Visit note: contract cleaners, shops and clinics

The customer cleans shops, clinics and school corridors at night and between opening hours, and can't find staff for the long open stretches. They want a floor scrubbing robot that drives itself there. The same purchase must also let a cleaner scrub by hand where a robot can't go, through gaps down to 600 mm. One person has to change over without tools, in about half a minute.

What they need:
- It passes 800 mm doors and turns round on the spot in a 1,000 mm aisle.
- It cleans a strip at least 400 mm wide at 0.7 m/s or more.
- One filling is 4 litres. Tanks are filled and emptied at an ordinary sink, and the dirty side must take a whole filling.
- It runs for 45 minutes between charges or battery changes.
- The floor must be safe to walk on behind it.
- It weighs at most 50 kg dry, because it travels by van between sites.

Floors are level, hard and indoors. Everything low down lives in spray, detergent and grit. People will be about, so it must stop when its front touches something. It also needs an emergency stop that cuts driving and scrubbing without relying on software. Staff will tread on it and lean on it.

Volume is 500 a year. The selling price they accept means a works cost of about €5,000, with tooling spread over three years.

We are an ordinary small-machine builder. We have printers, welding, lathes, a press brake, mills, saws, a laser and an assembly hall. The usual suppliers are in reach for castings, forgings, extrusions, springs, rubber, plastics of every kind, coating, gears and circuit boards.

## Design

**One purchase, two ways of working**

The 600 mm gap settles the first question. A single robot with a fold-out handle would have to be under 600 mm wide with its drive wheels, and a cleaner would push all of its 40-odd kilograms into the corners. I split it: a hand scrubber of about 18 kg dry, and a carrier that drives it. The scrubber's deck is 478 mm wide, 482 over its splash guards and 524 over its squeegee.

Where does the carrier go? A tractor in front is simplest, but the handle already reaches about 415 mm behind the drive axle. With the axle 300 mm further ahead, the rear would sweep a radius of 715 mm, and the aisle allows 500. So the carrier is a horseshoe open to the rear, and the scrubber stands inside it with its column leaning back 28 degrees.

Carrying the scrubber off the floor would need a lift, and then something to press the brushes down. I let it stand on its own brushes, so their pressure is much the same in both uses. The carrier tows and guides it and holds its leaning column. An axle across the deck runs into slots in two uprights, where it can float 2.5 mm up and 8 mm down. Two acetal cones centre it from 16 mm off. A sprung stainless hook, 10 mm thick, rises behind the axle. A foot pedal at the right rear lowers the hook, and two thumb latches free the column.

**Driving from the sides**

With 30 mm of play at each door jamb, half the width is 370 mm. The deck takes 239, which leaves 131 mm a side for frame and drive. A 100 mm long gear motor in line with a 40 mm tyre needs 140. A belt would fit, but it puts a tensioner in the spray. I use direct-drive hub motors on fixed hollow axles; from axle end to cover they take 90 mm. The tyres run 300 to 340 mm from the middle, outside the washed strip.

Speed is 716 deg/s, so 1.99 × π × 0.128 = 0.80 m/s. Thrust is 2 × 4 / 0.064 = 125 N rated. The worst steady pull is the full scrubber dragged on stopped brushes: 22 kg × 9.81 × 0.3 = 65 N. Whether the tyres grip that well on a soapy floor needs a test.

For the axle I take the carrier's 28 kg on one wheel with threefold shock, about 820 N. The clamp's edge is 24 mm from the tyre's middle. The section there, 14.5 mm round with flats 12 apart and an 8 mm bore, has a modulus of about 230 mm³: 820 × 24 / 230 = 86 MPa, easy for stainless 303. Two 6002 bearings stand either side of the tyre's middle.

A bought twin-wheel castor carries the nose. Two small fixed castors hang 6 mm off the floor behind the drive wheels and catch the carrier when somebody treads on the pedal. Level floors let me leave out a holding brake.

**Brushes and water**

Two counter-rotating 228 mm brushes cover 460 mm, and their side forces cancel. The full scrubber weighs 216 N. Less 24 N on the squeegee springs, that is at most 96 N a brush. At a friction of 0.3 and a mean radius of 95 mm, each needs 96 × 0.3 × 0.095 = 2.7 N m. The gear motors give 3 N m at 350 rpm and 7 at the peak. That margin is thin and hangs on the assumed friction, so the torque has to be measured on wet floors; if it comes out higher, the brushes need stronger motors.

The squeegee trails on its own wheels, with two rubber blades on a milled aluminium bar. It slides on two rods, so the deck's float doesn't lift it.

Fixed tanks would mean wheeling the machine to a drain, and a sink is too high for that. Both tanks therefore lift off. They stand in rubber sockets on the column and are held by pot magnets. A check valve keeps the water in the clean tank when it leaves its socket. A float shuts the suction air when the dirty tank is full, and a bung in that tank's floor pulls out for rinsing.

**Making 500 a year for the money**

The skirt is 700 mm across. Injection tools for it and the other two big shells would be spread over only 1,500 machines, so the cost aim sends these to vacuum forming in 3 mm ABS, routed afterwards. That asks for walls without undercuts, and for shells that end at a flat rear seam, closed by two small moulded covers. Steel shells lose on mass: a square metre of 1.5 mm steel weighs 12 kg, the ABS 3 kg.

Smaller housings with bosses are injection moulded with walls of 2.5 or 3 mm. The tanks are rotationally moulded HDPE, 3 mm thick, with generous corners; the process makes a closed hollow in a cheap tool. The carrier's frame is two 5 mm steel plates joined by bent sheet, all laser cut and zinc plated, with turned aluminium pillars from the upper plate to the cradle. None of it needs dedicated tools. The scrubber's chassis is 4 mm stainless, because it sits in the spray. Axles, rims and wheel covers are turned from bar.

Motors, bearings, castors, brushes, blower, pump, batteries, sensors and computer are bought.

**Seeing, stopping and wiring**

The lidar hangs in a slot round the carrier's waist. The core behind it is a wedge with 45-degree flanks, which leaves about 270 degrees of view. All leads between the upper and lower body pass inside that core, through rubber grommets. Three depth cameras and three ultrasonic sensors cover the front and its flanks.

The stop button's contacts feed the drive relay, the motor drivers' gates and, through the dock's contacts, the scrubber's permit. One press cuts wheels, brushes, blower and pump and leaves the computer on. In hand use, releasing the triggers stops the scrubber. Its leads run down inside the column tube and loop beside the joint.

**Building and servicing it**

Hub motors are built first. The base plate then takes castor, ballast, uprights, hook and wheels; the skirt comes down over it, then the body, the loaded shelf and the top deck. Service loops let the deck lift with its leads plugged in. The scrubber is built separately and pushed in last. Brushes snap off, the squeegee drops out once two knurled nuts and its hose are off, and the carrier's battery lies under a magnetic hatch.

**Against the note**

- 800 mm door: met, 725 mm over the guard rollers.
- 1,000 mm aisle: met, about 865 mm swept. The handle makes that circle, outside the bumper and with no sensor of its own, and low down the small castors' brackets swing out to 396 mm. The route planner keeps the whole circle free of walls and shelves. Somebody who steps into it is missed: rear range sensors must stop the turn, and where they see all of the circle has to be worked out.
- 600 mm gaps by hand: met, 524 mm over the squeegee. It must pass between the axle clamps, so it stays under 2 × 270 = 540 mm.
- Strip and speed: 0.80 m/s is met, an unbroken 460 mm missed. As drawn, a 4 mm line between the brushes stays unbrushed unless the bristles splay; to be tested. The bristles must reach past 116 mm from each shaft. Whether they can mesh there, or one brush has to stand further forward, is to be worked out.
- 4 litres: the clean tank is marked for it. I estimate 4.1 litres in the dirty tank at the docked lean, so this needs a filling test. Both tanks lift off for the sink.
- 45 minutes: met on paper at full rated load with new packs; the carrier's margin is thin. Scrubber: 443 Wh / 424 W = 63 minutes. Carrier: 227 Wh / 270 W = 50 minutes. A pack that has lost a tenth is down to about 45 at that load, so the real draw has to be measured and, if it is near 270 W, a larger pack fitted.
- Safe floor behind it: missed in turns on the spot, else to be tested. A squeegee no wider than the brushes could leave a wet edge in every turn, so it wipes 520 mm. At a turning radius of 100 mm the brushes reach √(112² + 216²) + 114 = 357 mm from the turn's centre, the squeegee 360. On the spot the brushes reach √(112² + 116²) + 114 = 275 mm out, the squeegee 260. So the controller stops the brushes 0.4 m before turns tighter than 100 mm, as the rear blade runs 114 + 112 + 70 = 296 mm behind their front edge. They stay on the floor and drip, so it stops the pump earlier still; a test must show how far.
- 50 kg: 46 kg dry by estimate; to be weighed.
- Stop on touch: missed at full speed. Across the middle the contact edge feels things 36 to 64 mm above the floor. But even if the tyres could grip for all 312 N of peak thrust, with 65 N of brush drag to help, the machine would still run on 50 × 0.80² / (2 × 377) = 0.042 m, and the edge stands out only 13 mm. It needs a deeper soft edge, or a lower speed wherever people may be. Lower things pass under it, and higher overhangs are left to the cameras and ultrasonic sensors. Missed in the outer 37 mm each side. There a post meets the guard roller before the contact edge. The rollers must glide along walls, so each needs a sprung bracket that yields only rearward, with a switch in the edge's loop. The edge also needs a lip near the floor and a twin higher up. How all these are built has to be worked out.
- Emergency stop without software: met.
- Half-minute changeover: no tools needed; the time is to be tested.
- Spray, treading and leaning: to be tested. The small castors' wheels stand 197 mm behind the drive axle, at the pad's rear edge. 55 + 35 = 90 mm further forward they would leave the pad's middle behind them, and a heavy person's full weight on it might lift the nose. With 100 kg on the pad's middle, one castor takes up to 1,000 × 162 / 197 = 820 N. Castors for 40 kg would be too weak, so these are rated for 120 kg each. The pedal presses on the bracket with 1,220 N, which leaves 820 × 0.155 - 1,220 × 0.044 = 73 N m in the bracket's neck. On 31 × 12² / 6 = 744 mm³ that is about 100 MPa. The pedal presses 60 mm inside the neck's middle and the castor 18 mm outside it, which twists the neck with 1,220 × 0.060 + 820 × 0.018 = 88 N m. On 0.26 × 31 × 12² = 1,160 mm³ that is 76 MPa of shear. Together they make √(100² + 3 × 76²) = 165 MPa, and the aluminium yields at about 275. The pedal rod is weaker. It bends over the bracket's edge, 76 mm ahead of the pad's middle: 1,000 × 76 / 341 = 223 MPa. With the weight on the pad's rear edge the arm is 111 mm and the stress 325 MPa, so the rod would stay bent. It must become thicker, or be made of high-strength steel instead of aluminium. Leaning on the handle still has to be worked out.
- €5,000: not costed; parts, labour and tooling have yet to be priced. Formed shells, rotomoulded tanks and a frame without dedicated tools serve it.

One more trade-off: a full dirty tank leans on the cradle plate's ramps and tries to lift the carrier's nose. I estimate 19 N m tipping, and towing adds up to 65 N × 0.115 m = 7.5 N m. Against these 26.5 N m the bare carrier holds about 21, so its nose would lift. Two zinc-plated blanks, flame-cut from 35 mm steel plate, therefore hang under the base plate in front of the brushes. They weigh 4.3 kg together, 248 mm ahead of the axle, and add 4.3 × 9.81 × 0.248 = 10.5 N m. That makes 31.5 N m holding against 26.5, all by estimate, so it gets an early test.

The model that follows doesn't have the rear range sensors, brushes that meet, the guard rollers' sprung brackets and switches, or the contact edge's lip and twin. Nor does it have a stronger pedal rod or an answer to the stopping travel. I hold its release for all of them, for the sum on leaning and for the costing.

design.py (build123d, millimetres) builds the pieces and their assembly, and ends with product, the parts list, where each made piece names the folder of its shop programs. Part 1 of 6:

FILE: design.py
"""Floor scrubbing robot: a horseshoe carrier with an upright scrubber dryer docked in its bay.
The origin lies on the floor under the wheel axis; the robot drives toward -x, and +y is its right side."""

import functools
import math
from bisect import bisect
from itertools import accumulate

from build123d import *


SIDES = (1, -1)  # right, left
UP = (Align.CENTER, Align.CENTER, Align.MIN)
DOWN = (Align.CENTER, Align.CENTER, Align.MAX)
CLEAR = {3: 3.4, 4: 4.5, 5: 5.5, 6: 6.6, 8: 9}  # clearance holes
PITCH = {2: 0.4, 3: 0.5, 4: 0.7, 5: 0.8, 6: 1, 8: 1.25}
PILOT = 2.8  # for 3.5 tapping screws
BOSS = 8
DRAFT, PIN_DRAFT = 1, 0.55

# ---- carrier shells
SHELL = 3  # formed wall
WALL = 2.5  # moulded wall
BODY_X = 8  # centre of the body's circles
SEAM_X, REAR_X = 24, 40  # the shells end at the seam, the rear covers close them
SKIRT_Z, SKIRT_R = 29, 351
CREASE_Z, CREASE_R = 96, 346
NECK_Z, NECK_BLEND = 168, 7
WAIST_Z, WAIST_R = 207, 316  # the neck rises to it without an undercut
BODY_Z, BODY_R = 246, 321
RIM_Z, RIM_R = 383, 324  # seam between body and top deck
TOP_Z, SHOULDER = 403, 15
EDGE_R, SEAM_GAP = 7, 0.6
SCOOP_AT, SCOOP_HALF = 30, 27  # degrees from the nose
SKIRT_SCOOP, BODY_SCOOP = 17, 25
BROW_Z = (341, 381)
CORE = [(-256, 26), (19, 300), (50, 300)]  # the wedge behind the lidar
BAY_X, BAY_R, BAY_FLARE_X, BAY_FLARE = -60, 112, -14, 60  # way for the scrubber's column
BAY_BEND, LINER = 18, 2
ARCH_R = 70
POCKET = [(-79, 370), (-79, 292, 14), (-168, 267, 30), (-222, 328)]  # recess of a guard roller
POCKET_R, POCKET_Z, POCKET_TOP, POCKET_SCREW = 336, 73, 117, (-118, 271)
LOW_SLOT_Z, LOW_SLOT_L, LOW_SLOT_W, LOW_TILT = 141, 68, 15, 25
WINDOW_R, WINDOW_L, WINDOW_W = 311, 74, 10  # in plan
SONAR_Z, SONAR_AT, SONAR_PITCH, SONAR_CAN = 335, (0, 61.5, -61.5), 15, 12
STRIP_Y = 266
BUMPER_R, BUMPER_Z, BUMPER_H, BUMPER_AT = 362.5, 36, 28, 73.5
STOP_AT, SWITCH_AT, CHARGE_AT = (-211, 127), (-134, 252), (-14, 268)
STOP_HOLE, SWITCH_HOLE, CHARGE_HOLE = 22.3, 19.2, 12.2
STOP_KEY, STOP_KEY_R, CHARGE_FLAT = 3.2, 13, 5.2  # notch to IEC 60947-5-1; the socket's flat, from its axis
HATCHES = {"battery": (-113, 195, 27, 174, 72), "service": (-86, -168, -46, 88, 54)}  # x, y, angle, length, width
HATCH_GAP, HATCH_LAP, HATCH_MAGNET, HATCH_MAGNET_IN = 0.6, 7, 5, 6
CRADLE_Z, CRADLE_NOSE, CRADLE_NOSE_R = 516, -287, 30
CRADLE_KNEE, CRADLE_TIP = (45, 177), 124
CRADLE_RISE = [(-38, TOP_Z), (113, 488), (CRADLE_TIP, 490)]
NOTCH_X, NOTCH_END, NOTCH_Y = -76, 55, 111
TIP_CUT = (90, 167)
COVER_FOOT_Y, COVER_STEP_Z = 248, 200  # the deck passes under the rear covers

# ---- carrier frame
BASE_Z, BASE, BASE_R = 70, 5, 343
BASE_TOP = BASE_Z + BASE
BASE_INNER, BASE_OUTER, BASE_END = 248, 297, 34
BALLAST, BALLAST_SPAN, BALLAST_SCREWS = 35, (24, 52), [(-269, 155), (-217, 233)]  # thickness, degrees from the nose
CORE_Z = BODY_Z - SHELL  # underside of the waist's core
SHELF_Z, SHELF = BODY_Z + SHELL, 5
SHELF_TOP = SHELF_Z + SHELF
UPRIGHT, BRACKET = 3, 2
FRONT_Y, REAR_Y = 10.2, 259  # inner faces of the uprights
FRONT_FEET = [(-255, 30), (-239, 30)]
REAR_FEET = [(-33, 283), (2, 283)]
REAR_HEADS = [(7, 222), (7, 241)]
FRONT_PILLAR, REAR_PILLAR = (-207, 36), (-35, 124)
PILLAR_D, PILLAR_LOW, PILLAR_TAP, PILLAR_STUDS = 12, TOP_Z - SHELL - SHELF_TOP, 15, (15, 13)
PILLAR_SPIGOT, SPIGOT_HOLE = 9, 9.5  # the lower pillar's spigot passes the plastic, so that metal bears on metal
PLATE_Z, PLATE, LEDGE_Y = 496, 6, (102, 113)  # steel inside the cradle; its ledges lie just under the dock rod
LEDGE_X, RAMP = (65, 100), 5  # both ends of a ledge slope at 45 degrees
PLATE_TOP = PLATE_Z + PLATE
SLEEVE_D = 10
CLINCH = {4: (5.4, 7.9, 2), 5: (6.4, 8.7, 2), 6: (8.7, 11, 4)}  # self-clinching nuts: hole, body, height
CABLE_WAYS, CABLE_WAY = [(-232, 0), (-20, 226), (-20, -226)], 22  # the plugs pass it; the slit grommets go in after them
MOTOR_WAY, BUMPER_WAY, BUMPER_LEAD_AT = (-79, 266), (-285, -100), -20
STAY_Y, STAY_HALF, STAY_FOOT = 268, 42, [(-13, -10), (-13, 10)]
SOCKETS = [(12, STAY_Y - 30), (12, STAY_Y + 30)]
COVER_SCREWS = [(-28, 378), (28, 378), (0, 275)]  # from the stay's middle, height

# ---- wheels
TYRE_D, TYRE_W, RIM_D, WHEEL_Y = 128, 40, 116, 300
AXLE_Z = TYRE_D / 2
AXLE_D, AXLE_END, AXLE_BORE, AXLE_FLATS, AXLE_PORT = 15, -32, 8, 12, 29  # along the axle from the tyre's inner side
BEARING_D, BEARING_W, BEARING_AT = 32, 9, (8, 38)  # 6002
CUP_SEAT = BEARING_D - 0.02  # N7
SEAL_D, SEAL_W = 26, 7
STATOR_D, STATOR_BORE, STATOR_AT, STATOR_W, ROTOR_D = 94, 64, 9, 24, 104
CONE_SEAT, CONE_FLOAT = AXLE_D - 0.02, 0.4  # the standing rings slide on and are bonded where they come to lie
AXLE_STUB, MOTOR_LEAD = 14.5, 6  # the flats pass the seal's lip without touching it
CARRIER_SEAT, CARRIER_AT, HUB_BOSS = 17, 20, 40
COVER_PCD, COVER_SCREW_COUNT, COVER_SPIGOT = 110, 6, 35
CLAMP_SCREWS, BRACKET_SCREW = [(-17, 283), (17, 283)], (-50, 283)
WHEEL_BRACKET = 12
TAIL_AT, TAIL_HOLES, TAIL_H, TAIL_TRAIL = (189, 300), 43, 69, 8  # its wheel stands at the pedal pad's rear edge
CASTOR_X, CASTOR_HOLES, CASTOR_TRAIL, CASTOR_D = -293, 32, 19, 50
ROLLER_AT, ROLLER_D, ROLLER_W, ROLLER_SLEEVE = (-122, 325), 75, 24, 25
ROLLER_SCREWS, ROLLER_PLATE, WASHER = [(-101, 305), (-146, 292)], 8, 1.6

# ---- dock
PEDAL_X, PEDAL_Z, PEDAL_D, PEDAL_WALL = -256, 122, 16, 3
PEDAL_START, PEDAL_Y, PEDAL_BEND, PEDAL_ARM, PEDAL_RISE, PEDAL_TURN = -22, 222, 72, 440, 12.5, 17
PAD_AT, PAD_L, PAD_W, PAD_SCREWS, PEDAL_STOP_X = 418, 70, 58, (-15, 15), 86
GUIDE_X, GUIDE_SCREWS = 10, [(-12, 120), (-12, 160)]
HOOK, HOOK_BOSS, HOOK_BELLY, HOOK_TOOTH = 10, 13, 92, 117.5
HOOK_FOOT = PEDAL_Z - HOOK_BOSS
SPRING_X, SPRING_D, SPRING_WIRE, SPRING_COILS, SPRING_PRELOAD = -235, 14, 2, 8, 8
BUSH_D = 20
TOW_X, TOW_Z, TOW_D = -206, 115, 10
TOW_RISE, TOW_SINK = 2.5, 8  # the deck floats so far; the tooth holds the axle at the top of it, and clears it at the bottom
CONE_D, CONE_HUB, CONE_PIN = (18, 50), 24, 23  # two cones on the axle centre the scrubber from 16 mm off
CONTACT_Y, CONTACT_Z, CONTACT_X, CONTACT_PITCH, CONTACT_FOOT = -86, 84, -236, 6.5, 4.5
CONTACT_SCREWS, PAD_BLOCK_SCREWS = [(-253, CONTACT_Y + side * 20) for side in SIDES], [(-202, CONTACT_Y + side * 7) for side in SIDES]
LATCH_AT, LATCH, LATCH_TURN, LATCH_LEVER = (104, 140), 4, 40, 42
LATCH_STOP_R, LATCH_STOP_ANGLE, LATCH_SPACER = 17, 110, 4.5
WAVE, WAVE_STRIP = 0.75, 0.5  # working height of a wave washer, and its thickness
SHOULDER_D, SHOULDER_L = 6, LATCH_SPACER + LATCH + 2 * WAVE

# ---- electrics
LIDAR_X, LIDAR_D, LIDAR_Z, LIDAR_EARS = -283, 44, 219, [(6, -31), (6, 31)]
CAMERA_L, CAMERA_W, CAMERA_H, CAMERA_HOLES = 70, 20, 16, 44
CAMERA_FACE, CAMERA_TILT, CAMERA_POST, CAMERA_FEET = (306, 367), 45, 272, [(257, -12), (257, 12)]  # radius, height
COMPUTER_AT, COMPUTER_HOLES = (-82, -200), (76, 92)
IMU_AT, IMU_HOLES = (-182, 82), 34
BOARD, BOARD_EDGE, STANDOFF = 1.6, 4.5, 10
POWER_BOARD, POWER_AT, POWER_ANGLE = (124, 72), (-175, -101), -60
DRIVER_BOARD, DRIVER_Z = (78, 84), 331
SCRUBBER_BOARD, LOOM_HOLE, HANDLE_BOARD = (90, 106), 24, (70, 46)
LOOM_WAY, LOOM_SLEEVE, LOOM_SLEEVE_X = 20, 20, 15
BATTERY, BATTERY_SCREWS = (150, 58, 125), [(-55, 0), (55, 0)]
FUSE_BOX, FUSE_AT, FUSE_SCREWS = (30, 16, 26), (-20, -44), [(-21, 0), (21, 0)]  # beside the pack

# ---- scrub deck
BRUSH_X, BRUSH_Y, BRUSH_D, BRUSH_Z, BRUSH_PCD = -112, 116, 228, (22, 36), 48
DECK_R, DECK_Z, DECK_TOP, DECK_FRONT = 123, 40, 66, -205
CHASSIS = 4
CHASSIS_TOP = DECK_TOP + CHASSIS
TOW_Y, TOW_SEAT = 108, 8  # inner faces of the tow axle's lugs; its ends fit 608 bearings
GEAR_MOTOR_D, GEAR_MOTOR_H, GEAR_MOTOR_PCD, SHAFT_D, KEY = 88, 100, 64, 12, 4
HUB_TOP, LOCK_WASHER = 60, 1.8
HUB_SPIGOT, HUB_GROOVE, DRIVE_PIN, DRIVE_PINS = 30, (31, 34), (6, 20), 3  # a brush snaps onto the spigot by hand
GUARD_AT, GUARD, GUARD_Z = (45, 105), 2, (2, 52)  # splash guards: degrees from the rear
HOUSING_R, HOUSING_REAR, HOUSING_H, HOUSING_EAR = 54, 66, 112, 59
NOZZLE = (-152, 62)
PACK_AT, PACK, PACK_SCREWS = (29, 148), (140, 86, 92), [(0, -20), (55, 20)]
# faces of the squeegee bar: x at the middle, radius, which way it looks, and its screws in degrees; they close in toward the tips
SQUEEGEE_REAR, SQUEEGEE_FRONT = (68, 500, 1, (11, 27)), (44, 682, -1, (4, 17))
SQUEEGEE_Y, SQUEEGEE_Z, SQUEEGEE_EAR = 260, (14, 38), 6
SQUEEGEE_DROP, SQUEEGEE_LIFT, SQUEEGEE_GUIDE = 3, 8, (52, 60)
SLIDER_D, SLIDER_COLLAR, SLIDER_STUDS, BEARER, BEARER_HOLES = 10, 14, (10, 13), (19, 50, 6), 29
SQUEEGEE_SPRING_D, SQUEEGEE_WIRE, SQUEEGEE_COILS, SQUEEGEE_PRELOAD = 18, 1.2, 5, 15  # 12 N each
TRAILER_AT, TRAILER_D, TRAILER_W, TRAILER_HOLES, BLADE_SET = (70, 165), 25, 12, 28, 3  # the wheels land when the blades have leant over by 38 degrees
STUB_D, STUB_WALL, STUB_TOP = 18, 1.5, 88
BLADE, BLADE_H, BLADE_NOTCH, BLADE_NOTCHES = 2, 31, (6, 5), (-20, -12, -4, 4, 12, 20)
STRAP, STRAP_H, STRAP_Z, STRAP_TAP = 2, 16, 23, 9
YOKE, YOKE_Y, YOKE_FEET = 5, 20.3, [(-14, 39), (14, 39)]
KNUCKLE, ROLL_Z, ROLL_STOP, ROLL_TURN = (24, 40), 45, 20, 25
LEAN_MOST, PIN_D, STOP_PIN_D, STOP_PIN_R = 63, 10, 5, 15
LEAN_PARK = -8  # the parked column lies past centre, and a fork holds its roll
PARK_X, PARK_Z, PARK_Y, PARK_FEET = -161, 282, 33, [(-143.5, -22), (-143.5, 22)]
WING_X, WING_L, WING_PLAY, WING_SPREAD = -120, 115, 0.4, 2  # the fork's wings: rear edge, length, play at the tube, and degrees that they spread downward

# ---- scrubber column, in its own frame: x to the rear, z along the tube
PIVOT_X, PIVOT_Z, LEAN = -112, 170, 28
TUBE_D, TUBE_WALL, TUBE_FROM, TUBE_TO = 45, 2.5, 80, 998
SEAT_Z, SEAT = 285, 5
TANK_Z, TANK_WALL = SEAT_Z + SEAT, 3
CLEAN_OUT, BUNG_FLANGE, BUNG_H = [(33, 54, 8), (57, 54, 12), (73.5, 27, 40)], 2, 14  # opening in the recovery tank's floor, 40 by 108
RECOVERY_Z = TANK_Z + BUNG_FLANGE
# rows: z, half width, front, widest line, back
SOLUTION_ROWS = [(TANK_Z, 94, -114, -25, 1), (420, 100, -121, -25, 18), (500, 100, -119, -25, 29), (580, 98, -114, -25, 40),
                 (660, 93, -107, -25, 43), (720, 85, -100, -25, 30), (770, 73, -93, -25, 11), (803, 59, -87, -25, -5)]
RECOVERY_ROWS = [(RECOVERY_Z, 84, 4, 18, 84), (360, 91, 13.5, 27.5, 108), (420, 92, 21.5, 35.5, 119), (500, 88, 32.5, 46.5, 118),
                 (570, 78, 42, 56, 106), (630, 64, 50, 64, 94)]
SOLUTION_FULLNESS = (6, 2.1)
# edges of the sunk front panel and the finger grip: degrees round the tube, z
PANEL = [(0, 305), (9, 309), (14, 325), (20.5, 380), (29.5, 490), (35.5, 600), (36, 700), (32, 735), (20, 752), (0, 756)]
FINGER_GRIP = [(0, 731), (14, 731), (27, 731), (33, 737), (32, 749), (27, 763), (18, 774), (0, 780)]
PANEL_R, PANEL_DEPTH, GRIP_DEPTH, PANEL_BLEND = 100, 5, 14, 3
FULL_Z, TICK = 656, (16, 2, 0.5)  # the level of 4 litres
CHANNEL_R = 26.5
FILLER_X, FILLER_D, TETHER_AT, TETHER_R = -52, 28, (-77, 0, 817), 11
DRAIN_Z, DRAIN_D, DRAIN_X = 597, 40, 142
LAND_X, LAND_Z, LAND_W = 124, (490, 566), 42  # seat of the tank's handle
HANDLE_W, HANDLE_FOOT, FOOT_Z = 12, 4, (511, 539)
HANDLE_SCREWS, RIVET_HOLE, RIVET_HEAD = [(y, z) for y in (-13, 13) for z in (FOOT_Z[0] + 6, FOOT_Z[1] - 6)], 6, 0.5
NEST_ROWS, NEST_Z, NEST_GAP = [(50, 77), (-34, 75), (-76, 52)], (330, 530), 2  # x, half width: the recovery tank reaches into the solution tank
OUTLET_AT, OUTLET_D, SPIGOT_WALL, SPIGOT_OUT = (-62, -54), 16, 2, 12
VALVE_FLANGE = 1.5
OUTLET_END = TANK_Z - SPIGOT_OUT + VALVE_FLANGE
RISERS, RISER_D, RISER_TOP = [(58, -22), (58, 22)], 22, 562  # dirty water comes up the left one, air goes down the right one
RISER_EYE, RISER_EYE_Z = 2.5, RISER_TOP - 5.5  # float valve and elbow snap into it
SOCKET_WALL, SOCKET_SQUEEZE, SOCKET_L, OUTLET_TAIL = 3, 0.4, 22, 28
RISER_SQUEEZE, BUNG_BORE = 0.3, 20  # a riser slides in its socket and stays in the bung
MAGNET_Z, MAGNET_D, MAGNET_H, KEEPER = (620, 560), 20, 6, 3  # solution tank, recovery tank
KEEPER_X = TUBE_D / 2 + RIVET_HEAD + MAGNET_H
MAGNET_LAND = KEEPER_X + KEEPER + RIVET_HEAD
DOCK_ROD, DOCK_ROD_Z, DOCK_ROD_Y, TIGHT = 10, 382, 109, 0.08
FLOOR_Z = SEAT_Z - PILLAR_LOW - SHELL
SUCTION_ROWS = [(FLOOR_Z, -10, 84, 68), (210, -14, 96, 83), (SEAT_Z, -16, 102, 92)]  # z, centre, half length, half width
COLLAR_D, COLLAR, TIE_Y, FORK_PIN, FORK_Z = 78, 12, 31, 6, (27, 145)
BLOWER_X, BLOWER_D, BLOWER_H, BLOWER_PCD, BLOWER_PORT, PUMP_AT, PUMP_HOLES = -62, 64, 60, 40, 24, (-16, -62), 18
DUCT_H = 27  # the duct leads the air round the tube, from the riser to the blower
DUCT = [(76, 2, 10), (76, 31, 14), (40, 70, 30), (-40, 70, 40), (-92, 24, 25), (-92, -28, 24), (-30, -28, 14), (-30, 20, 10), (-10, 40, 10), (12, 40, 10), (44, 2, 10)]
HEAD_ROWS = [(868, 1, 32, 30), (930, 3, 42, 40), (980, 6, 50, 48), (1008, 7, 53, 51)]
HEAD_SEAL, SEAL_SQUEEZE, HEAD_CAP, BUTTON_X = 2, 0.6, 7, 38
BAR_Z, BAR_D, BAR_WALL, BAR_Y = 980, 25, 4, 158
GRIP_D, GRIP_WALL, GRIP_FROM, END_CAP = 32, 3.7, 49.5, 11
TRIGGER_Z, TRIGGER_D, TRIGGER_PIVOT, TRIGGER_TIP, TRIGGER_TURN = 953, 8, 15, 120, 3.8
TRIGGER_TAIL, TRIGGER_BAR = 10, (3, 4.4)  # each trigger's tail reaches past the middle, beside the other
CONTROLLER = [(38, 873), (200, 873), (200, 1005), (58, 1005)]
CONTROLLER_FRONT, CONTROLLER_BACK, CROWN_R = -36, 22, 270
CONTROLLER_SCREWS = [(54, 885), (186, 885), (186, 993), (130, 940)]
HANDLE_BOARD_AT, HANDLE_PACK_AT, HANDLE_SWITCH_Z = (101, 911), (171, 950), 910
KNOB_Y, KNOB_BOSS, KNOB_STUD, KNOB_BITE = 112, 8, 16, 0.4  # the controller slides over the grip, and a knob clamps it
BOX_X, BOX_SEAM, BOX_BACK, BOX_W, BOX_Z = 31, 62, 72, 98, (724, 842)
BOX_MID = sum(BOX_Z) / 2
HOSE_D, HOSE_HOLE, FLOOR_WAYS, LOOM_Z = 22, (53, 0), [(-42, -46), (-42, 46)], (175, BOX_MID)
BOX_SCREWS, BOX_EARS = (BOX_MID - 28, BOX_MID + 28), [(y, BOX_MID + z) for y in (-52.5, 52.5) for z in (-43, 43)]
LID_X = BOX_SEAM + HEAD_SEAL - SEAL_SQUEEZE
SADDLE_AT, SADDLE, SADDLE_TIP = (29.5, 821), (11, 30), 8


# ================================================================ shared shapes

def polar(r, angle, centre=0):
    """A point in plan, angle degrees from the nose toward the right side."""
    return centre - r * math.cos(math.radians(angle)), r * math.sin(math.radians(angle))


def both(points):
    """Points of the right side, then their twins on the left."""
    return [(p[0], side * p[1], *p[2:]) for side in SIDES for p in points]


def closed(points):
    """Half an outline, completed across the middle."""
    return [*points, *[(p[0], -p[1], *p[2:]) for p in reversed(points) if p[1]]]


def ease(t):
    t = min(max(t, 0), 1)
    return t * t * (3 - 2 * t)


def outline(points, radius=0):
    """A polygon; a third number rounds that corner, radius all the others."""
    turn = sum(a[0] * b[1] - b[0] * a[1] for a, b in zip(points, [*points[1:], points[0]]))
    points = points if turn > 0 else points[::-1]
    face = Face(Wire.make_polygon([p[:2] for p in points]))
    for p in points:
        if r := p[2] if len(p) > 2 else radius:
            face = face.fillet_2d(r, [face.vertices().sort_by_distance((*p[:2], 0))[0]])
    return face


def holes(points, d, z0, z1):
    """Upright holes from z0 to z1 in the piece that is being built."""
    add([rod((p[0], p[1], z0), (0, 0, 1), d, z1 - z0) for p in points], mode=Mode.SUBTRACT)


def bores(starts, way, d, length):
    """Holes that run one way from these points, in the piece that is being built."""
    add([rod(p, way, d, length) for p in starts], mode=Mode.SUBTRACT)


def cored(starts, way, d, length):
    """Moulded holes of this mean diameter, which narrow along their way."""
    draft = length / 2 * math.tan(math.radians(PIN_DRAFT))
    add([Solid.make_cone(d / 2 + draft, d / 2 - draft, length, Plane(origin=p, z_dir=way)) for p in starts], mode=Mode.SUBTRACT)


def along(at, way):
    """The place of a piece whose z axis points that way."""
    return Plane(origin=at, z_dir=way).location


def rod(at, way, d, length):
    return Solid.make_cylinder(d / 2, length, Plane(origin=at, z_dir=way))


def slab(x0, x1, y0, y1, z0, z1):
    return Solid.make_box(x1 - x0, y1 - y0, z1 - z0, Plane((x0, y0, z0)))


def drafted(face, way, height, angle):
    return Solid.extrude_taper(face if face.normal_at().dot(Vector(way)) > 0 else -face, Vector(way) * height, angle)


def turned(profile):
    """A solid of revolution about z from (radius, z) points."""
    with BuildPart() as part:
        with BuildSketch(Plane.XZ):
            add(outline(profile))
        revolve(axis=Axis.Z)
    return part.part


def strip(points, t):
    """The section of bent sheet along these points of its middle; every bend has an inside radius of 1.5 t."""
    points = [Vector(p) for p in points]
    ways = [(b - a).normalized() for a, b in zip(points, points[1:])]
    left, right = [], []
    for p, a, b in zip(points, [ways[0], *ways], [*ways, ways[-1]]):
        out = Vector(-a.Y - b.Y, a.X + b.X) * (t / 2 / (1 + a.dot(b)))
        turn = a.cross(b).Z
        for edge, side in ((left, 1), (right, -1)):
            edge.append(((p + out * side).X, (p + out * side).Y, (1.5 * t if turn * side > 0 else 2.5 * t) if abs(turn) > 1e-6 else 0))
    return outline(left + right[::-1])


def grid(width, height, centre=(0, 0)):
    return [(centre[0] + i * width / 2, centre[1] + j * height / 2) for i in (-1, 1) for j in (-1, 1)]


def ring(d, count, start=0, centre=(0, 0)):
    turns = [math.radians(start + 360 * k / count) for k in range(count)]
    return [(centre[0] + d / 2 * math.cos(a), centre[1] + d / 2 * math.sin(a)) for a in turns]


def moved(place, points):
    return [tuple((place * Pos(*p)).position)[:len(p)] for p in points]


def board_holes(size):
    return grid(size[0] - 2 * BOARD_EDGE, size[1] - 2 * BOARD_EDGE)


def bosses(points, plane, height, d=BOSS, pilot=0, depth=0):
    """Drafted bosses that stand on a plane, with a blind pilot hole in each tip."""
    root = d / 2 + height * math.tan(math.radians(DRAFT))
    add([Solid.make_cone(root, d / 2, height, Plane(plane.from_local_coords(p), z_dir=plane.z_dir)) for p in points])
    if pilot:
        cored([plane.from_local_coords((*p, height)) for p in points], -plane.z_dir, pilot, depth)


def mirrored(part):
    return mirror(part, Plane.XZ)


def scoop(angle):
    off = abs(abs(angle) - SCOOP_AT)
    return math.cos(math.pi / 2 * off / SCOOP_HALF) ** 2 if off < SCOOP_HALF else 0


def circle_reach(r, angle):
    """How far a circle about the body's centre lies from the origin."""
    a = math.radians(angle)
    return math.sqrt(r * r - (BODY_X * math.sin(a)) ** 2) - BODY_X * math.cos(a)


def skirt_reach(angle, z):
    neck = circle_reach(WAIST_R + 0.04 * (WAIST_Z - z), angle) - SKIRT_SCOOP * scoop(angle)
    flare = lambda height: math.log1p(math.exp((NECK_Z - height) / NECK_BLEND))
    return neck + (CREASE_R - neck) * flare(z) / flare(CREASE_Z)


def body_reach(angle, z):
    r = BODY_R + (RIM_R - BODY_R) * (z - BODY_Z) / (RIM_Z - BODY_Z)
    return r - BODY_SCOOP * scoop(angle) * ease((BROW_Z[1] - z) / (BROW_Z[1] - BROW_Z[0]))


def level(reach, z, inset, centre=0):
    """A level section of a shell, inset square to its skin and closed behind the seam."""
    points = []
    for angle in range(-99, 100, 3):
        r = reach(angle, z)
        rise = reach(angle, z + 0.5) - reach(angle, z - 0.5)
        swing = (reach(angle + 0.5, z) - reach(angle - 0.5, z)) / math.radians(r)
        points.append(Vector(*polar(r - inset * math.hypot(1, rise, swing), angle, centre), z))
    return Wire([Edge.make_spline(points, parameters=list(range(len(points)))), Edge.make_line(points[-1], points[0])])


def bay(inset=0, end=REAR_X + 20):
    """The way for the column through the carrier, open to the rear."""
    y, x = BAY_R - inset, BAY_FLARE_X + inset * math.tan(math.radians(BAY_FLARE / 2))
    with BuildSketch(mode=Mode.PRIVATE) as way:
        add(outline(closed([(BAY_X, y), (x, y), (end, y + (end - x) * math.tan(math.radians(BAY_FLARE)))])))
        with Locations((BAY_X, 0)):
            Circle(y)
        fillet([v for v in way.vertices() if abs(v.X - x) < 0.01], BAY_BEND + inset)
    return way.sketch


def hatch_outline(which, grow=0):
    x, y, angle, length, width = HATCHES[which]
    with BuildSketch(mode=Mode.PRIVATE) as plan:
        with Locations(Location((x, y), angle)):
            RectangleRounded(length + 2 * grow, width + 2 * grow, max(7 + grow, 2))
    return plan.sketch


def section(x, half, z0, mid, z1, powers):
    """A tank's outline across its length: widest at mid, with the fullness of its back and front."""
    edges = []
    for high, power in zip((z1 - mid, z0 - mid), powers):
        lean = 0.03 * abs(high)
        turns = [k * math.pi / 400 for k in range(401)]
        rise = [abs(math.sin(t)) ** (2 / power) if 0 < k < 400 else 0 for k, t in enumerate(turns)]
        fine = [Vector(mid + high * r, (half - lean * r) * math.copysign(abs(math.cos(t)) ** (2 / power), math.cos(t)), x) for t, r in zip(turns, rise)]
        run = [0, *accumulate((b - a).length for a, b in zip(fine, fine[1:]))]
        spots = [(bisect(run, s := run[-1] * k / 20) - 1, s) for k in range(1, 20)]
        points = [fine[0], *(fine[i] + (fine[i + 1] - fine[i]) * ((s - run[i]) / (run[i + 1] - run[i])) for i, s in spots), fine[-1]]
        ways = [Vector(way * high, -lean, 0).normalized() * (run[-1] / 20) for way in (1, -1)]
        edges.append(Edge.make_spline(points, ways, parameters=list(range(21)), scale=False))
    return Wire(edges)


def even(rows, count=26):
    """Rows at even steps, on curves that pass through the given ones and never overshoot them."""
    steps = [math.hypot(b[0] - a[0], max(abs(v - u) for u, v in zip(a[1:], b[1:]))) for a, b in zip(rows, rows[1:])]
    rates = [[(v - u) / h for u, v in zip(a, b)] for a, b, h in zip(rows, rows[1:], steps)]
    slopes = [rates[0], *([2 * p * q / (p + q) if p * q > 0 else 0 for p, q in zip(a, b)] for a, b in zip(rates, rates[1:])), rates[-1]]
    out = []
    for i in range(count):
        s, k = i * sum(steps) / (count - 1), 0
        while k < len(steps) - 1 and s > steps[k]:
            s, k = s - steps[k], k + 1
        t, h = s / steps[k], steps[k]
        out.append([(1 + 2 * t) * (1 - t) ** 2 * a + t * (1 - t) ** 2 * h * p + t * t * (3 - 2 * t) * b + t * t * (t - 1) * h * q
                    for a, b, p, q in zip(rows[k], rows[k + 1], slopes[k], slopes[k + 1])])
    return out


def tank_loft(rows, powers, inset, top_r, foot_r=0):
    """A tank's plain body, inset from its skin, with rounded edges."""
    rows = even(rows, 14)

    def cut(z, depth):
        k = min(max(bisect([r[0] for r in rows], z) - 1, 0), len(rows) - 2)
        a, b = rows[k], rows[k + 1]
        r = [u + (v - u) * (z - a[0]) / (b[0] - a[0]) for u, v in zip(a, b)]
        t = [depth * math.hypot(1, (v - u) / (b[0] - a[0])) for u, v in zip(a, b)]
        return section(z, r[1] - t[1], r[2] + t[2], r[3], max(r[4] - t[4], r[3] + 3), [power + min(depth, TANK_WALL) / 5 * (power > 4) for power in powers])

    radii = max(foot_r - inset, 0), max(top_r - inset, 0)
    ends = rows[0][0] + inset + radii[0], rows[-1][0] - inset - radii[1]
    wires = [cut(z, inset) for z in (ends[0], *(row[0] for row in rows[1:-1]), ends[1])]
    body, turns = Solid.make_loft(wires), [math.radians(a) for a in (20, 40, 60, 78)]
    for wire, z, r, way in zip((wires[0], wires[-1]), ends, radii, (-1, 1)):
        if r:
            body = body.fuse(Solid.make_loft([wire, *(cut(z + way * r * math.sin(a) / math.sin(turns[-1]), inset + r * (1 - math.cos(a))) for a in turns)]))
    return body


# ================================================================ bodies that the shells are cut from

@functools.cache
def skirt_body(inset=0):
    band = lambda angle, z: CREASE_R + (SKIRT_R - CREASE_R) * (CREASE_Z - z) / (CREASE_Z - SKIRT_Z)
    foot, top = SKIRT_Z - 10 - inset, WAIST_Z - inset
    levels = [level(band, CREASE_Z - inset / 4, inset), *(level(skirt_reach, CREASE_Z + (top - CREASE_Z) * k / 12, inset) for k in range(1, 13))]
    flare = Solid.make_loft(levels)
    flare = flare.fillet(EDGE_R - inset, flare.faces().sort_by(Axis.Z)[-1].edges())
    ring = Solid.make_loft([level(band, foot, inset), levels[0]], ruled=True)
    with BuildPart(mode=Mode.PRIVATE) as core:
        with BuildSketch(Plane.XY.offset(WAIST_Z - 8)):
            add(outline(closed([(*CORE[0], 12), (*CORE[1], 12), (CORE[2][0] - 10, CORE[2][1], 10)])))
            if inset:
                offset(amount=-inset)
        extrude(amount=BODY_Z - WAIST_Z + 8 - inset, taper=3)
        fillet(core.faces().sort_by(Axis.Z)[-1].edges(), EDGE_R - inset)
    return flare.fuse(ring, core.part)


@functools.cache
def tub_body(inset=0):
    top = RIM_Z + 6 + inset
    wall = Solid.make_loft([level(body_reach, BODY_Z + inset + (top - BODY_Z - inset) * k / 24, inset, BODY_X) for k in range(25)])
    return wall.fillet(EDGE_R - inset, wall.faces().sort_by(Axis.Z)[0].edges())


def rim_profile(inset, foot, inner=0):
    """The top deck's section: flat, then a round shoulder down to the body's rim."""
    flare = math.tan(math.radians(3))
    r = RIM_R - inset
    return outline([(inner, foot), (r + flare * (RIM_Z - foot), foot), (r - flare * (TOP_Z - inset - RIM_Z), TOP_Z - inset, SHOULDER - inset), (inner, TOP_Z - inset)])


@functools.cache
def top_body(inset=0):
    with BuildPart(mode=Mode.PRIVATE) as body:
        with BuildSketch(Plane.XZ.shift_origin((BODY_X, 0, 0))):
            add(rim_profile(inset, RIM_Z - 10 - inset))
        revolve(axis=Axis((BODY_X, 0, 0), (0, 0, 1)))
    return body.part


STRIP_R = RIM_R - SHOULDER - 1


def cradle_plan(inset=0, end=CRADLE_TIP):
    """A round nose, two straight flanks, and tips that run parallel."""
    centre = CRADLE_NOSE + CRADLE_NOSE_R
    flank = math.atan2(CRADLE_KNEE[1], CRADLE_KNEE[0] - centre) - math.asin(CRADLE_NOSE_R / math.hypot(CRADLE_KNEE[0] - centre, CRADLE_KNEE[1]))
    r, y = CRADLE_NOSE_R - inset, CRADLE_KNEE[1] - inset
    knee = CRADLE_KNEE[0] + inset * math.tan(flank / 2)
    return outline(closed([(centre - r / math.sin(flank), 0), (knee, y), (end, y)])), r, knee


@functools.cache
def cradle_body(inset=0, end=CRADLE_TIP + 20):
    plan, nose_r, knee = cradle_plan(inset, end)
    plan = plan.fillet_2d(nose_r, [plan.vertices().sort_by(Axis.X)[0]])
    plan = plan.fillet_2d(180 - inset, [v for v in plan.vertices() if abs(v.X - knee) < 0.01])
    with BuildPart(mode=Mode.PRIVATE) as body:
        with BuildSketch(Plane.XY.offset(TOP_Z - 4)):
            add(plan)
        extrude(amount=CRADLE_Z - TOP_Z + 4 - inset, taper=DRAFT)
        fillet(body.faces().sort_by(Axis.Z)[-1].edges(), 4 - inset)
    return body.part


def cradle_notch(grow=0):
    with BuildSketch(mode=Mode.PRIVATE) as notch:
        with Locations((NOTCH_END, 0)):
            Ellipse(NOTCH_END - NOTCH_X + grow, NOTCH_Y + grow)
            Rectangle(200, 2 * (NOTCH_Y + grow), align=(Align.MIN, Align.CENTER))
    return notch.sketch


def recess(edge, depth, inset):
    """What a sunk field takes out of the solution tank: its walls run toward the tube and are rounded into its floor."""
    loop = [Vector(math.radians(angle) * PANEL_R, z) for angle, z in [*edge, *[(-angle, z) for angle, z in edge[-2:0:-1]]]]
    ways = [(b - a).normalized() for a, b in zip(loop, [*loop[1:], loop[0]])]
    points = [p + (ways[k - 1] + ways[k]).normalized().rotate(Axis.Z, -90) * inset for k, p in enumerate(loop)]
    run = [0, *accumulate((b - a).length for a, b in zip(loop, [*loop[1:], loop[0]]))]
    ends = [Wire([Edge.make_spline([Vector(x, -x * math.tan(p.X / PANEL_R), p.Y) for p in points], periodic=True, parameters=run)]) for x in (-150, -40)]
    tool = Solid.make_loft(ends, ruled=True) - tank_loft(SOLUTION_ROWS, SOLUTION_FULLNESS, depth + inset, 0)
    return tool.fillet(PANEL_BLEND + inset, tool.faces().sort_by(Axis.X)[-1].edges())


def nest_body(grow=0, lift=0):
    """The recovery tank's two lobes before they are parted, or with lift the room that they need."""
    high = NEST_Z[1] - NEST_Z[0] + 2 * (grow + lift)
    rows = [NEST_ROWS[0], (NEST_ROWS[1][0] - grow / 4, NEST_ROWS[1][1]), (NEST_ROWS[2][0] - grow, NEST_ROWS[2][1] - 0.4 * grow)]
    with BuildPart(mode=Mode.PRIVATE) as nest:
        for x, half in rows:
            with BuildSketch(Plane((x, 0, sum(NEST_Z) / 2), x_dir=(0, 1, 0), z_dir=(1, 0, 0))):
                RectangleRounded(2 * (half + grow), high + 0.04 * x, 14 + grow)
        loft(ruled=True)
        fillet(nest.faces().sort_by(Axis.X)[0].edges(), 7 + grow)
    return nest.part


def rod_groove(way, inset):
    """For the dock rod, open to the rear (1) or the front; it leaves room to lift the tank off its seat."""
    with BuildSketch(Plane.XZ, mode=Mode.PRIVATE) as groove:
        with Locations((way * (50 - DOCK_ROD / 2 - 2), DOCK_ROD_Z - SPIGOT_OUT / 2)):
            RectangleRounded(100 + 2 * inset, DOCK_ROD + 4 + SPIGOT_OUT + 2 * inset, 5 + inset)
    return Solid.extrude(groove.sketch.face().translate((0, 120, 0)), (0, -240, 0))


def channel(way, inset):
    """For the tube, open to the rear (1) or the front."""
    with BuildSketch(mode=Mode.PRIVATE) as plan:
        Circle(CHANNEL_R + inset)
        add(outline(closed([(0, CHANNEL_R + inset), (way * 100, CHANNEL_R + inset + 3)])))
    return Solid.extrude(plan.sketch.face().translate((0, 0, TANK_Z - 5)), (0, 0, 600))


def magnet_pocket(grow=0):
    with BuildSketch(Plane.YZ.offset(-10), mode=Mode.PRIVATE) as pocket:
        with Locations((0, MAGNET_Z[0] - SPIGOT_OUT / 2)):
            SlotOverall(MAGNET_D + SPIGOT_OUT + 6 + 2 * grow, MAGNET_D + 5 + 2 * grow, rotation=90)
    room = Solid.extrude(pocket.sketch.face(), (10 - MAGNET_LAND - grow, 0, 0))
    return room.fillet(1.5 + grow, room.faces().sort_by(Axis.X)[0].edges())


@functools.cache
def solution_body(inset=0):
    with BuildPart(mode=Mode.PRIVATE) as tank:
        add(tank_loft(SOLUTION_ROWS, SOLUTION_FULLNESS, inset, 12))
        add(recess(PANEL, PANEL_DEPTH, inset), mode=Mode.SUBTRACT)
        add(recess(FINGER_GRIP, GRIP_DEPTH, inset), mode=Mode.SUBTRACT)
        if not inset:
            tick = slab(-150, -50, -TICK[0] / 2, TICK[0] / 2, FULL_Z - TICK[1] / 2, FULL_Z + TICK[1] / 2)
            add(tick - tank_loft(SOLUTION_ROWS, SOLUTION_FULLNESS, PANEL_DEPTH + TICK[2], 0), mode=Mode.SUBTRACT)
        add(nest_body(NEST_GAP + inset, SPIGOT_OUT), mode=Mode.SUBTRACT)
        fillet(tank.faces().sort_by_distance((200, 0, 660))[0].inner_wires()[0].edges(), 7 - inset)
        for room in (channel(1, inset), rod_groove(1, inset), magnet_pocket(inset)):
            add(room, mode=Mode.SUBTRACT)
    return tank.part


@functools.cache
def recovery_body(inset=0):
    with BuildPart(mode=Mode.PRIVATE) as tank:
        add(tank_loft(RECOVERY_ROWS, (2.2, 6), inset, 10, 7))
        add(rod((80, 0, DRAIN_Z), (1, 0, 0), DRAIN_D - 2 * inset, DRAIN_X - 80 - inset))
        with BuildSketch(Plane.YZ.offset(90)):
            with Locations((0, sum(LAND_Z) / 2)):
                RectangleRounded(LAND_W - 2 * inset, LAND_Z[1] - LAND_Z[0] - 2 * inset, 9 - inset)
        extrude(amount=LAND_X - 90 - inset)
        add(nest_body(-inset))
        back, front = (tank.faces().sort_by_distance(at)[0] for at in ((200, 0, 400), (40, 0, 590)))
        fillet([edge for root in (*back.inner_wires(), *front.inner_wires()) for edge in root.edges()], 1.5 + inset)
        for room in (channel(-1, inset), rod_groove(-1, inset)):
            add(room, mode=Mode.SUBTRACT)
        add(rod((MAGNET_LAND + inset, 0, MAGNET_Z[1]), (1, 0, 0), MAGNET_D + 6 - 2 * inset, 20))
    return tank.part


def oval_loft(rows, inset, bottom, top):
    """A cup's body through ovals (z, centre, half length, half width), carried on to bottom and top."""
    def at(z, a, b):
        return [z, *(u + (v - u) * (z - a[0]) / (b[0] - a[0]) for u, v in zip(a[1:], b[1:]))]
    rows = [at(bottom, rows[0], rows[1]), *rows[1:-1], at(top, rows[-2], rows[-1])]
    return Solid.make_loft([Wire([Edge.make_ellipse(a - inset, b - inset, Plane((x, 0, z)))]) for z, x, a, b in rows])


@functools.cache
def cup_body(which, inset=0):
    rows = {"head": HEAD_ROWS, "suction": SUCTION_ROWS}[which]
    body = oval_loft(rows, inset, rows[0][0] + inset, rows[-1][0] + inset)
    return body.fillet(4 - inset, body.faces().sort_by(Axis.Z)[0].edges())


def tray_body(plan, plane, height, inset=0, radius=4, taper=DRAFT):
    """A moulding's plain body: its plan drawn up from the parting with draft. An inset one reaches past the parting."""
    with BuildPart(mode=Mode.PRIVATE) as body:
        with BuildSketch(plane.offset(-inset)):
            add(plan)
            if inset:
                offset(amount=-inset)
        extrude(amount=height, taper=taper)
        if radius > inset:
            fillet(body.faces().sort_by(Axis(plane.origin, plane.z_dir))[-1].edges(), radius - inset)
    return body.part


def duct_body(inset=0):
    return tray_body(outline([(x, -y, r) for x, y, r in DUCT]), Plane((0, 0, SEAT_Z), x_dir=(1, 0, 0), z_dir=(0, 0, -1)), DUCT_H, inset)


@functools.cache
def controller_body(way, inset=0):
    """The front (-1) or back (1) half, from the seam in the handlebar's plane."""
    depth = CONTROLLER_BACK if way > 0 else -CONTROLLER_FRONT
    with BuildPart(mode=Mode.PRIVATE) as half:
        with BuildSketch(Plane.YZ.offset(-way * inset)):
            add(outline(CONTROLLER, 9))
            if inset:
                offset(amount=-inset)
        extrude(amount=way * (depth + (way < 0) * 5), taper=2)
        if way < 0:
            middle = (CONTROLLER[0][0] + CONTROLLER[1][0]) / 2
            add(rod((CONTROLLER_FRONT + CROWN_R, middle, 860), (0, 0, 1), 2 * (CROWN_R - inset), 170), mode=Mode.INTERSECT)
        fillet(half.faces().sort_by(Axis.X)[-(way > 0)].edges(), 4 - inset)
    return half.part


# ================================================================ places that several pieces share

HOME = Location()
COLUMN = Pos(PIVOT_X, 0, PIVOT_Z) * Rot(0, LEAN, 0)
PEDAL = Pos(PEDAL_X, 0, PEDAL_Z) * Rot(0, -PEDAL_RISE, 0)
LOW_SLOT = Plane((-skirt_reach(0, LOW_SLOT_Z), 0, LOW_SLOT_Z), x_dir=(math.sin(math.radians(LOW_TILT)), 0, math.cos(math.radians(LOW_TILT))),
                 z_dir=(-math.cos(math.radians(LOW_TILT)), 0, math.sin(math.radians(LOW_TILT))))
LOW_CAMERA = LOW_SLOT.offset(-SHELL - 3)
CAMERA = Plane((CAMERA_FACE[0], 0, CAMERA_FACE[1]), x_dir=(0, 1, 0), z_dir=(math.cos(math.radians(CAMERA_TILT)), 0, -math.sin(math.radians(CAMERA_TILT))))
SCOOPS = [Pos(BODY_X, 0, 0) * Rot(0, 0, 180 - side * SCOOP_AT) for side in SIDES]  # x points out of the scoop
SONARS = [Pos(*polar(body_reach(a, SONAR_Z), a, BODY_X), SONAR_Z) * Rot(0, 0, -a) * Plane(origin=(0, 0, 0), x_dir=(0, 1, 0), z_dir=(BODY_Z - RIM_Z, 0, BODY_R - RIM_R)).location for a in SONAR_AT]
HATCH_PLACES = {which: Pos(x, y, 0) * Rot(0, 0, angle) for which, (x, y, angle, _, _) in HATCHES.items()}
HATCH_MAGNETS = {which: [(side * (size[3] / 2 - HATCH_MAGNET_IN), 0) for side in SIDES] for which, size in HATCHES.items()}
POWER_PLACE = Pos(*POWER_AT, 0) * Rot(0, 0, POWER_ANGLE)
CASTOR_SCREWS = grid(CASTOR_HOLES, CASTOR_HOLES, (CASTOR_X, 0))
PILLARS = both([FRONT_PILLAR, REAR_PILLAR])
SLEEVES = both([FRONT_PILLAR, *REAR_HEADS])
SHELF_SCREWS = [*moved(Pos(LIDAR_X, 0), LIDAR_EARS), *(p for place in SCOOPS for p in moved(place, CAMERA_FEET)),
                *grid(*COMPUTER_HOLES, COMPUTER_AT), *((IMU_AT[0] + side * IMU_HOLES / 2, IMU_AT[1]) for side in SIDES),
                *moved(HATCH_PLACES["battery"], BATTERY_SCREWS), *moved(HATCH_PLACES["battery"] * Pos(*FUSE_AT), FUSE_SCREWS), *both([(x, STAY_Y + y) for x, y in STAY_FOOT])]
BASE_WAYS = [*both([MOTOR_WAY]), BUMPER_WAY]
STANDOFF_HOLE = 4.2


# ================================================================ carrier shells

def through_the_waist(z0, z1):
    """The bay, and the holes for sleeves, pillar screws and cables, which pass skirt and body alike."""
    add(Solid.extrude(Pos(0, 0, z0) * bay().face(), (0, 0, z1 - z0)), mode=Mode.SUBTRACT)
    holes(SLEEVES, SLEEVE_D + 1, z0, z1)
    holes(both([REAR_PILLAR]), PILLAR_D + 1, z0, z1)
    holes(CABLE_WAYS, CABLE_WAY, z0, z1)


def pocket_opening():
    with BuildSketch(mode=Mode.PRIVATE) as opening:
        add(outline(POCKET))
        Circle(POCKET_R, mode=Mode.SUBTRACT)
        fillet([v for v in opening.vertices() if abs(math.hypot(v.X, v.Y) - POCKET_R) < 0.01 and v.Y > 1], 8.5)
    return opening.sketch


def make_skirt():
    with BuildPart() as skirt:
        add(skirt_body())
        add(slab(-400, SEAM_X - SEAM_GAP, -400, 400, SKIRT_Z, TOP_Z), mode=Mode.INTERSECT)
        add(skirt_body(SHELL), mode=Mode.SUBTRACT)
        through_the_waist(CORE_Z - 4, BODY_Z + 1)
        with BuildSketch(Plane.XY.offset(POCKET_Z)):
            add(pocket_opening())
            mirror(about=Plane.XZ)
        extrude(amount=NECK_Z - POCKET_Z, mode=Mode.SUBTRACT)
        with BuildSketch(Plane.XZ):  # wheel arches
            with Locations((0, AXLE_Z)):
                Circle(ARCH_R)
            add(outline([(-ARCH_R, 0), (50, 0), (50, AXLE_Z + ARCH_R), (0, AXLE_Z + ARCH_R), (-ARCH_R, AXLE_Z)]))
        extrude(amount=400, both=True, mode=Mode.SUBTRACT)
        with BuildSketch(LOW_SLOT):
            SlotOverall(LOW_SLOT_L, LOW_SLOT_W)
        extrude(amount=9, both=True, mode=Mode.SUBTRACT)
        bores([(*polar(SKIRT_R + 3, BUMPER_LEAD_AT), BUMPER_Z + BUMPER_H / 2)], (*polar(-1, BUMPER_LEAD_AT), 0), 6, 12)
    return skirt.part

def make_body():
    with BuildPart() as body:
        add(tub_body())
        add(slab(-400, SEAM_X - SEAM_GAP, -400, 400, WAIST_Z, RIM_Z - SEAM_GAP), mode=Mode.INTERSECT)
        add(tub_body(SHELL), mode=Mode.SUBTRACT)
        through_the_waist(BODY_Z - 1, SHELF_TOP)
        holes([(LIDAR_X, 0)], LIDAR_D + 1, BODY_Z - 1, SHELF_Z + 0.5)
        with BuildSketch(*[Plane(place * Pos(WINDOW_R, 0, BROW_Z[0])) for place in SCOOPS]):
            SlotOverall(WINDOW_L, WINDOW_W, rotation=90)
        extrude(amount=RIM_Z - BROW_Z[0], mode=Mode.SUBTRACT)
        for place in SONARS:
            bores(moved(place, [(side * SONAR_PITCH / 2, 0, 2) for side in SIDES]), -Plane(place).z_dir, SONAR_CAN, 10)
    return body.part


def strip_room(gap=0):
    """What the light strip takes out of the top deck's shoulder."""
    with BuildPart(mode=Mode.PRIVATE) as room:
        with BuildSketch(Plane.XY.offset(RIM_Z - 20)) as plan:
            Rectangle(400, 2 * (STRIP_Y - gap), align=(Align.MAX, Align.CENTER))
            with Locations((BODY_X, 0)):
                Circle(STRIP_R, mode=Mode.SUBTRACT)
            fillet(plan.vertices().group_by(Axis.X)[-1], 1.6)
        extrude(amount=TOP_Z - RIM_Z + 25)
    return room.part


def keyed_holes():
    with BuildSketch(mode=Mode.PRIVATE) as keyed:
        with Locations(Location(STOP_AT, -SCOOP_AT)):
            Circle(STOP_HOLE / 2)
            SlotOverall(STOP_KEY_R, STOP_KEY, align=(Align.MIN, Align.CENTER))
        with Locations(CHARGE_AT):
            Circle(CHARGE_HOLE / 2)
            with Locations((CHARGE_FLAT + 0.1, 0)):
                Rectangle(5, CHARGE_HOLE, align=(Align.MIN, Align.CENTER), mode=Mode.SUBTRACT)
    return keyed.sketch


def make_top_deck():
    with BuildPart() as deck:
        add(top_body())
        add(slab(-400, SEAM_X - SEAM_GAP, -400, 400, RIM_Z, CRADLE_Z), mode=Mode.INTERSECT)
        add([top_body(SHELL), strip_room()], mode=Mode.SUBTRACT)
        with BuildSketch(Plane.XY.offset(TOP_Z)):
            add([bay(LINER), keyed_holes()])
            for which in HATCHES:
                add(hatch_outline(which))
        extrude(amount=-SHELL, mode=Mode.SUBTRACT)
        for points, d in ((PILLARS, SPIGOT_HOLE), (both(SOCKETS), 5), ([SWITCH_AT], SWITCH_HOLE)):
            holes(points, d, TOP_Z - SHELL, TOP_Z)
    return deck.part


def make_light_strip():
    with BuildPart() as light:
        add(top_body())
        add(slab(-400, 0, -400, 400, RIM_Z, CRADLE_Z), mode=Mode.INTERSECT)
        add(strip_room(0.3), mode=Mode.INTERSECT)
        add(top_body(SHELL), mode=Mode.SUBTRACT)
    return light.part


def hatch(which):
    length, width = HATCHES[which][3:]
    with BuildPart() as lid:
        with BuildSketch():
            RectangleRounded(length - 2 * HATCH_GAP, width - 2 * HATCH_GAP, 7 - HATCH_GAP)
            with Locations((length / 2, width / 4)):  # nail notch
                Circle(4, mode=Mode.SUBTRACT)
        extrude(amount=SHELL)
        holes(HATCH_MAGNETS[which], HATCH_MAGNET + 0.1, 0, 1.5)
    return lid.part


def hatch_frame(which):
    length, width = HATCHES[which][3:]
    with BuildPart() as frame:
        with BuildSketch():
            RectangleRounded(length + 2 * HATCH_LAP, width + 2 * HATCH_LAP, 12)
            RectangleRounded(length - 22, width - 10, 3, mode=Mode.SUBTRACT)
        extrude(amount=SHELL)
        holes(HATCH_MAGNETS[which], HATCH_MAGNET + 0.1, 0, SHELL)
    return frame.part


def make_battery_hatch():
    return hatch("battery")


def make_service_hatch():
    return hatch("service")


def make_battery_hatch_frame():
    return hatch_frame("battery")


def make_service_hatch_frame():
    return hatch_frame("service")


def make_bay_liner():
    with BuildPart() as liner:
        with BuildSketch(Plane.XY.offset(CORE_Z)):
            add(bay())
            add(bay(LINER, REAR_X + 30), mode=Mode.SUBTRACT)
            end = (SEAM_X - 2, BAY_R + (SEAM_X - 2 - BAY_FLARE_X) * math.tan(math.radians(BAY_FLARE)))
            with Locations(*[Location((end[0], side * end[1]), side * BAY_FLARE) for side in SIDES]):
                Rectangle(200, 60, align=(Align.MIN, Align.CENTER), mode=Mode.SUBTRACT)
        extrude(amount=TOP_Z - SHELL - CORE_Z)
    return liner.part


def cradle_relief():
    """What is cut from under the cradle's tips."""
    return Solid.extrude(Plane.XZ.offset(-250) * outline([*CRADLE_RISE, (300, CRADLE_RISE[-1][1]), (300, TOP_Z - 20), (CRADLE_RISE[0][0], TOP_Z - 20)]), (0, -500, 0))


def make_cradle():
    skin = CRADLE_Z - SHELL
    with BuildPart() as cradle:
        add(cradle_body())
        add(slab(-400, CRADLE_TIP, -400, 400, TOP_Z, 600), mode=Mode.INTERSECT)
        add([cradle_body(SHELL), cradle_relief()], mode=Mode.SUBTRACT)
        with BuildSketch(Plane.XY.offset(skin)):  # lip round the column
            add(cradle_notch(2.2))
            with Locations((NOTCH_END - 5, 0)):
                Rectangle(400, 400, align=(Align.MIN, Align.CENTER), mode=Mode.SUBTRACT)
        extrude(amount=-2.5)
        with BuildSketch(Plane.XY.offset(CRADLE_Z)):
            add(cradle_notch())
            add(outline(closed([(TIP_CUT[0], TIP_CUT[1], 8), (200, TIP_CUT[1], 0)])))  # the latches lie open
        extrude(amount=-8, mode=Mode.SUBTRACT)
        bosses([(x, -y) for x, y in PILLARS], Plane((0, 0, skin), x_dir=(1, 0, 0), z_dir=(0, 0, -1)), skin - PLATE_TOP, 13, 7, skin - PLATE_TOP - 1)  # the inserts' knurl, which melts into these, is left off
    return cradle.part


def rear_cover_plan():
    """The body's section at the seam."""
    across = lambda r: math.sqrt(r * r - (SEAM_X - BODY_X) ** 2)
    inner = BAY_R - LINER + (SEAM_X - BAY_FLARE_X) * math.tan(math.radians(BAY_FLARE))
    return outline([(inner, TOP_Z, 5), (across(RIM_R), TOP_Z, SHOULDER), (across(BODY_R), BODY_Z, 150), (across(WAIST_R), NECK_Z + 10, 40), (331, AXLE_Z + ARCH_R, 5),
                    (COVER_FOOT_Y, AXLE_Z + ARCH_R, 5), (COVER_FOOT_Y, COVER_STEP_Z, 10), (inner, COVER_STEP_Z, 5)])


def rear_cover_body(inset=0):
    return tray_body(rear_cover_plan(), Plane.YZ.offset(SEAM_X), REAR_X - SEAM_X, inset, 4, 2)


def make_right_rear_cover():
    screws = [(STAY_Y + y, z) for y, z in COVER_SCREWS]
    with BuildPart() as cover:
        add(rear_cover_body())
        add(rear_cover_body(WALL), mode=Mode.SUBTRACT)
        bosses([(y, -z) for y, z in screws], Plane((REAR_X - WALL, 0, 0), x_dir=(0, 1, 0), z_dir=(-1, 0, 0)), REAR_X - WALL - SEAM_X)
        cored([(SEAM_X, y, z) for y, z in screws], (1, 0, 0), CLEAR[4], REAR_X - SEAM_X)
    return cover.part


def make_left_rear_cover():
    return mirrored(make_right_rear_cover())


def pocket_body(grow):
    with BuildPart(mode=Mode.PRIVATE) as body:
        with BuildSketch(Plane.XY.offset(BASE_TOP - WALL + grow)):
            add(outline(POCKET))
            offset(amount=grow + 0.8, kind=Kind.INTERSECTION)
        extrude(amount=POCKET_TOP - BASE_TOP + WALL, taper=DRAFT)
    return body.part


def make_right_roller_pocket():
    with BuildPart() as pocket:
        add(pocket_body(WALL))
        bosses([POCKET_SCREW], Plane.XY.offset(BASE_TOP), 14)
        add(slab(POCKET_SCREW[0] - 0.9, POCKET_SCREW[0] + 0.9, POCKET_SCREW[1], POCKET_SCREW[1] + 9, BASE_TOP, BASE_TOP + 3))
        add(skirt_body(SHELL), mode=Mode.INTERSECT)
        add(pocket_body(0), mode=Mode.SUBTRACT)
        cored([(*POCKET_SCREW, BASE_TOP)], (0, 0, 1), PILOT, 12)
    return pocket.part


def make_left_roller_pocket():
    return mirrored(make_right_roller_pocket())


def make_deck_socket():
    with BuildPart() as socket:
        Cylinder(7, 5, align=UP)
        chamfer(socket.edges().group_by(Axis.Z)[-1], 0.8)
        holes([(0, 0)], 9, 2, 5)
        holes([(0, 0)], CLEAR[4], 0, 2)
    return socket.part
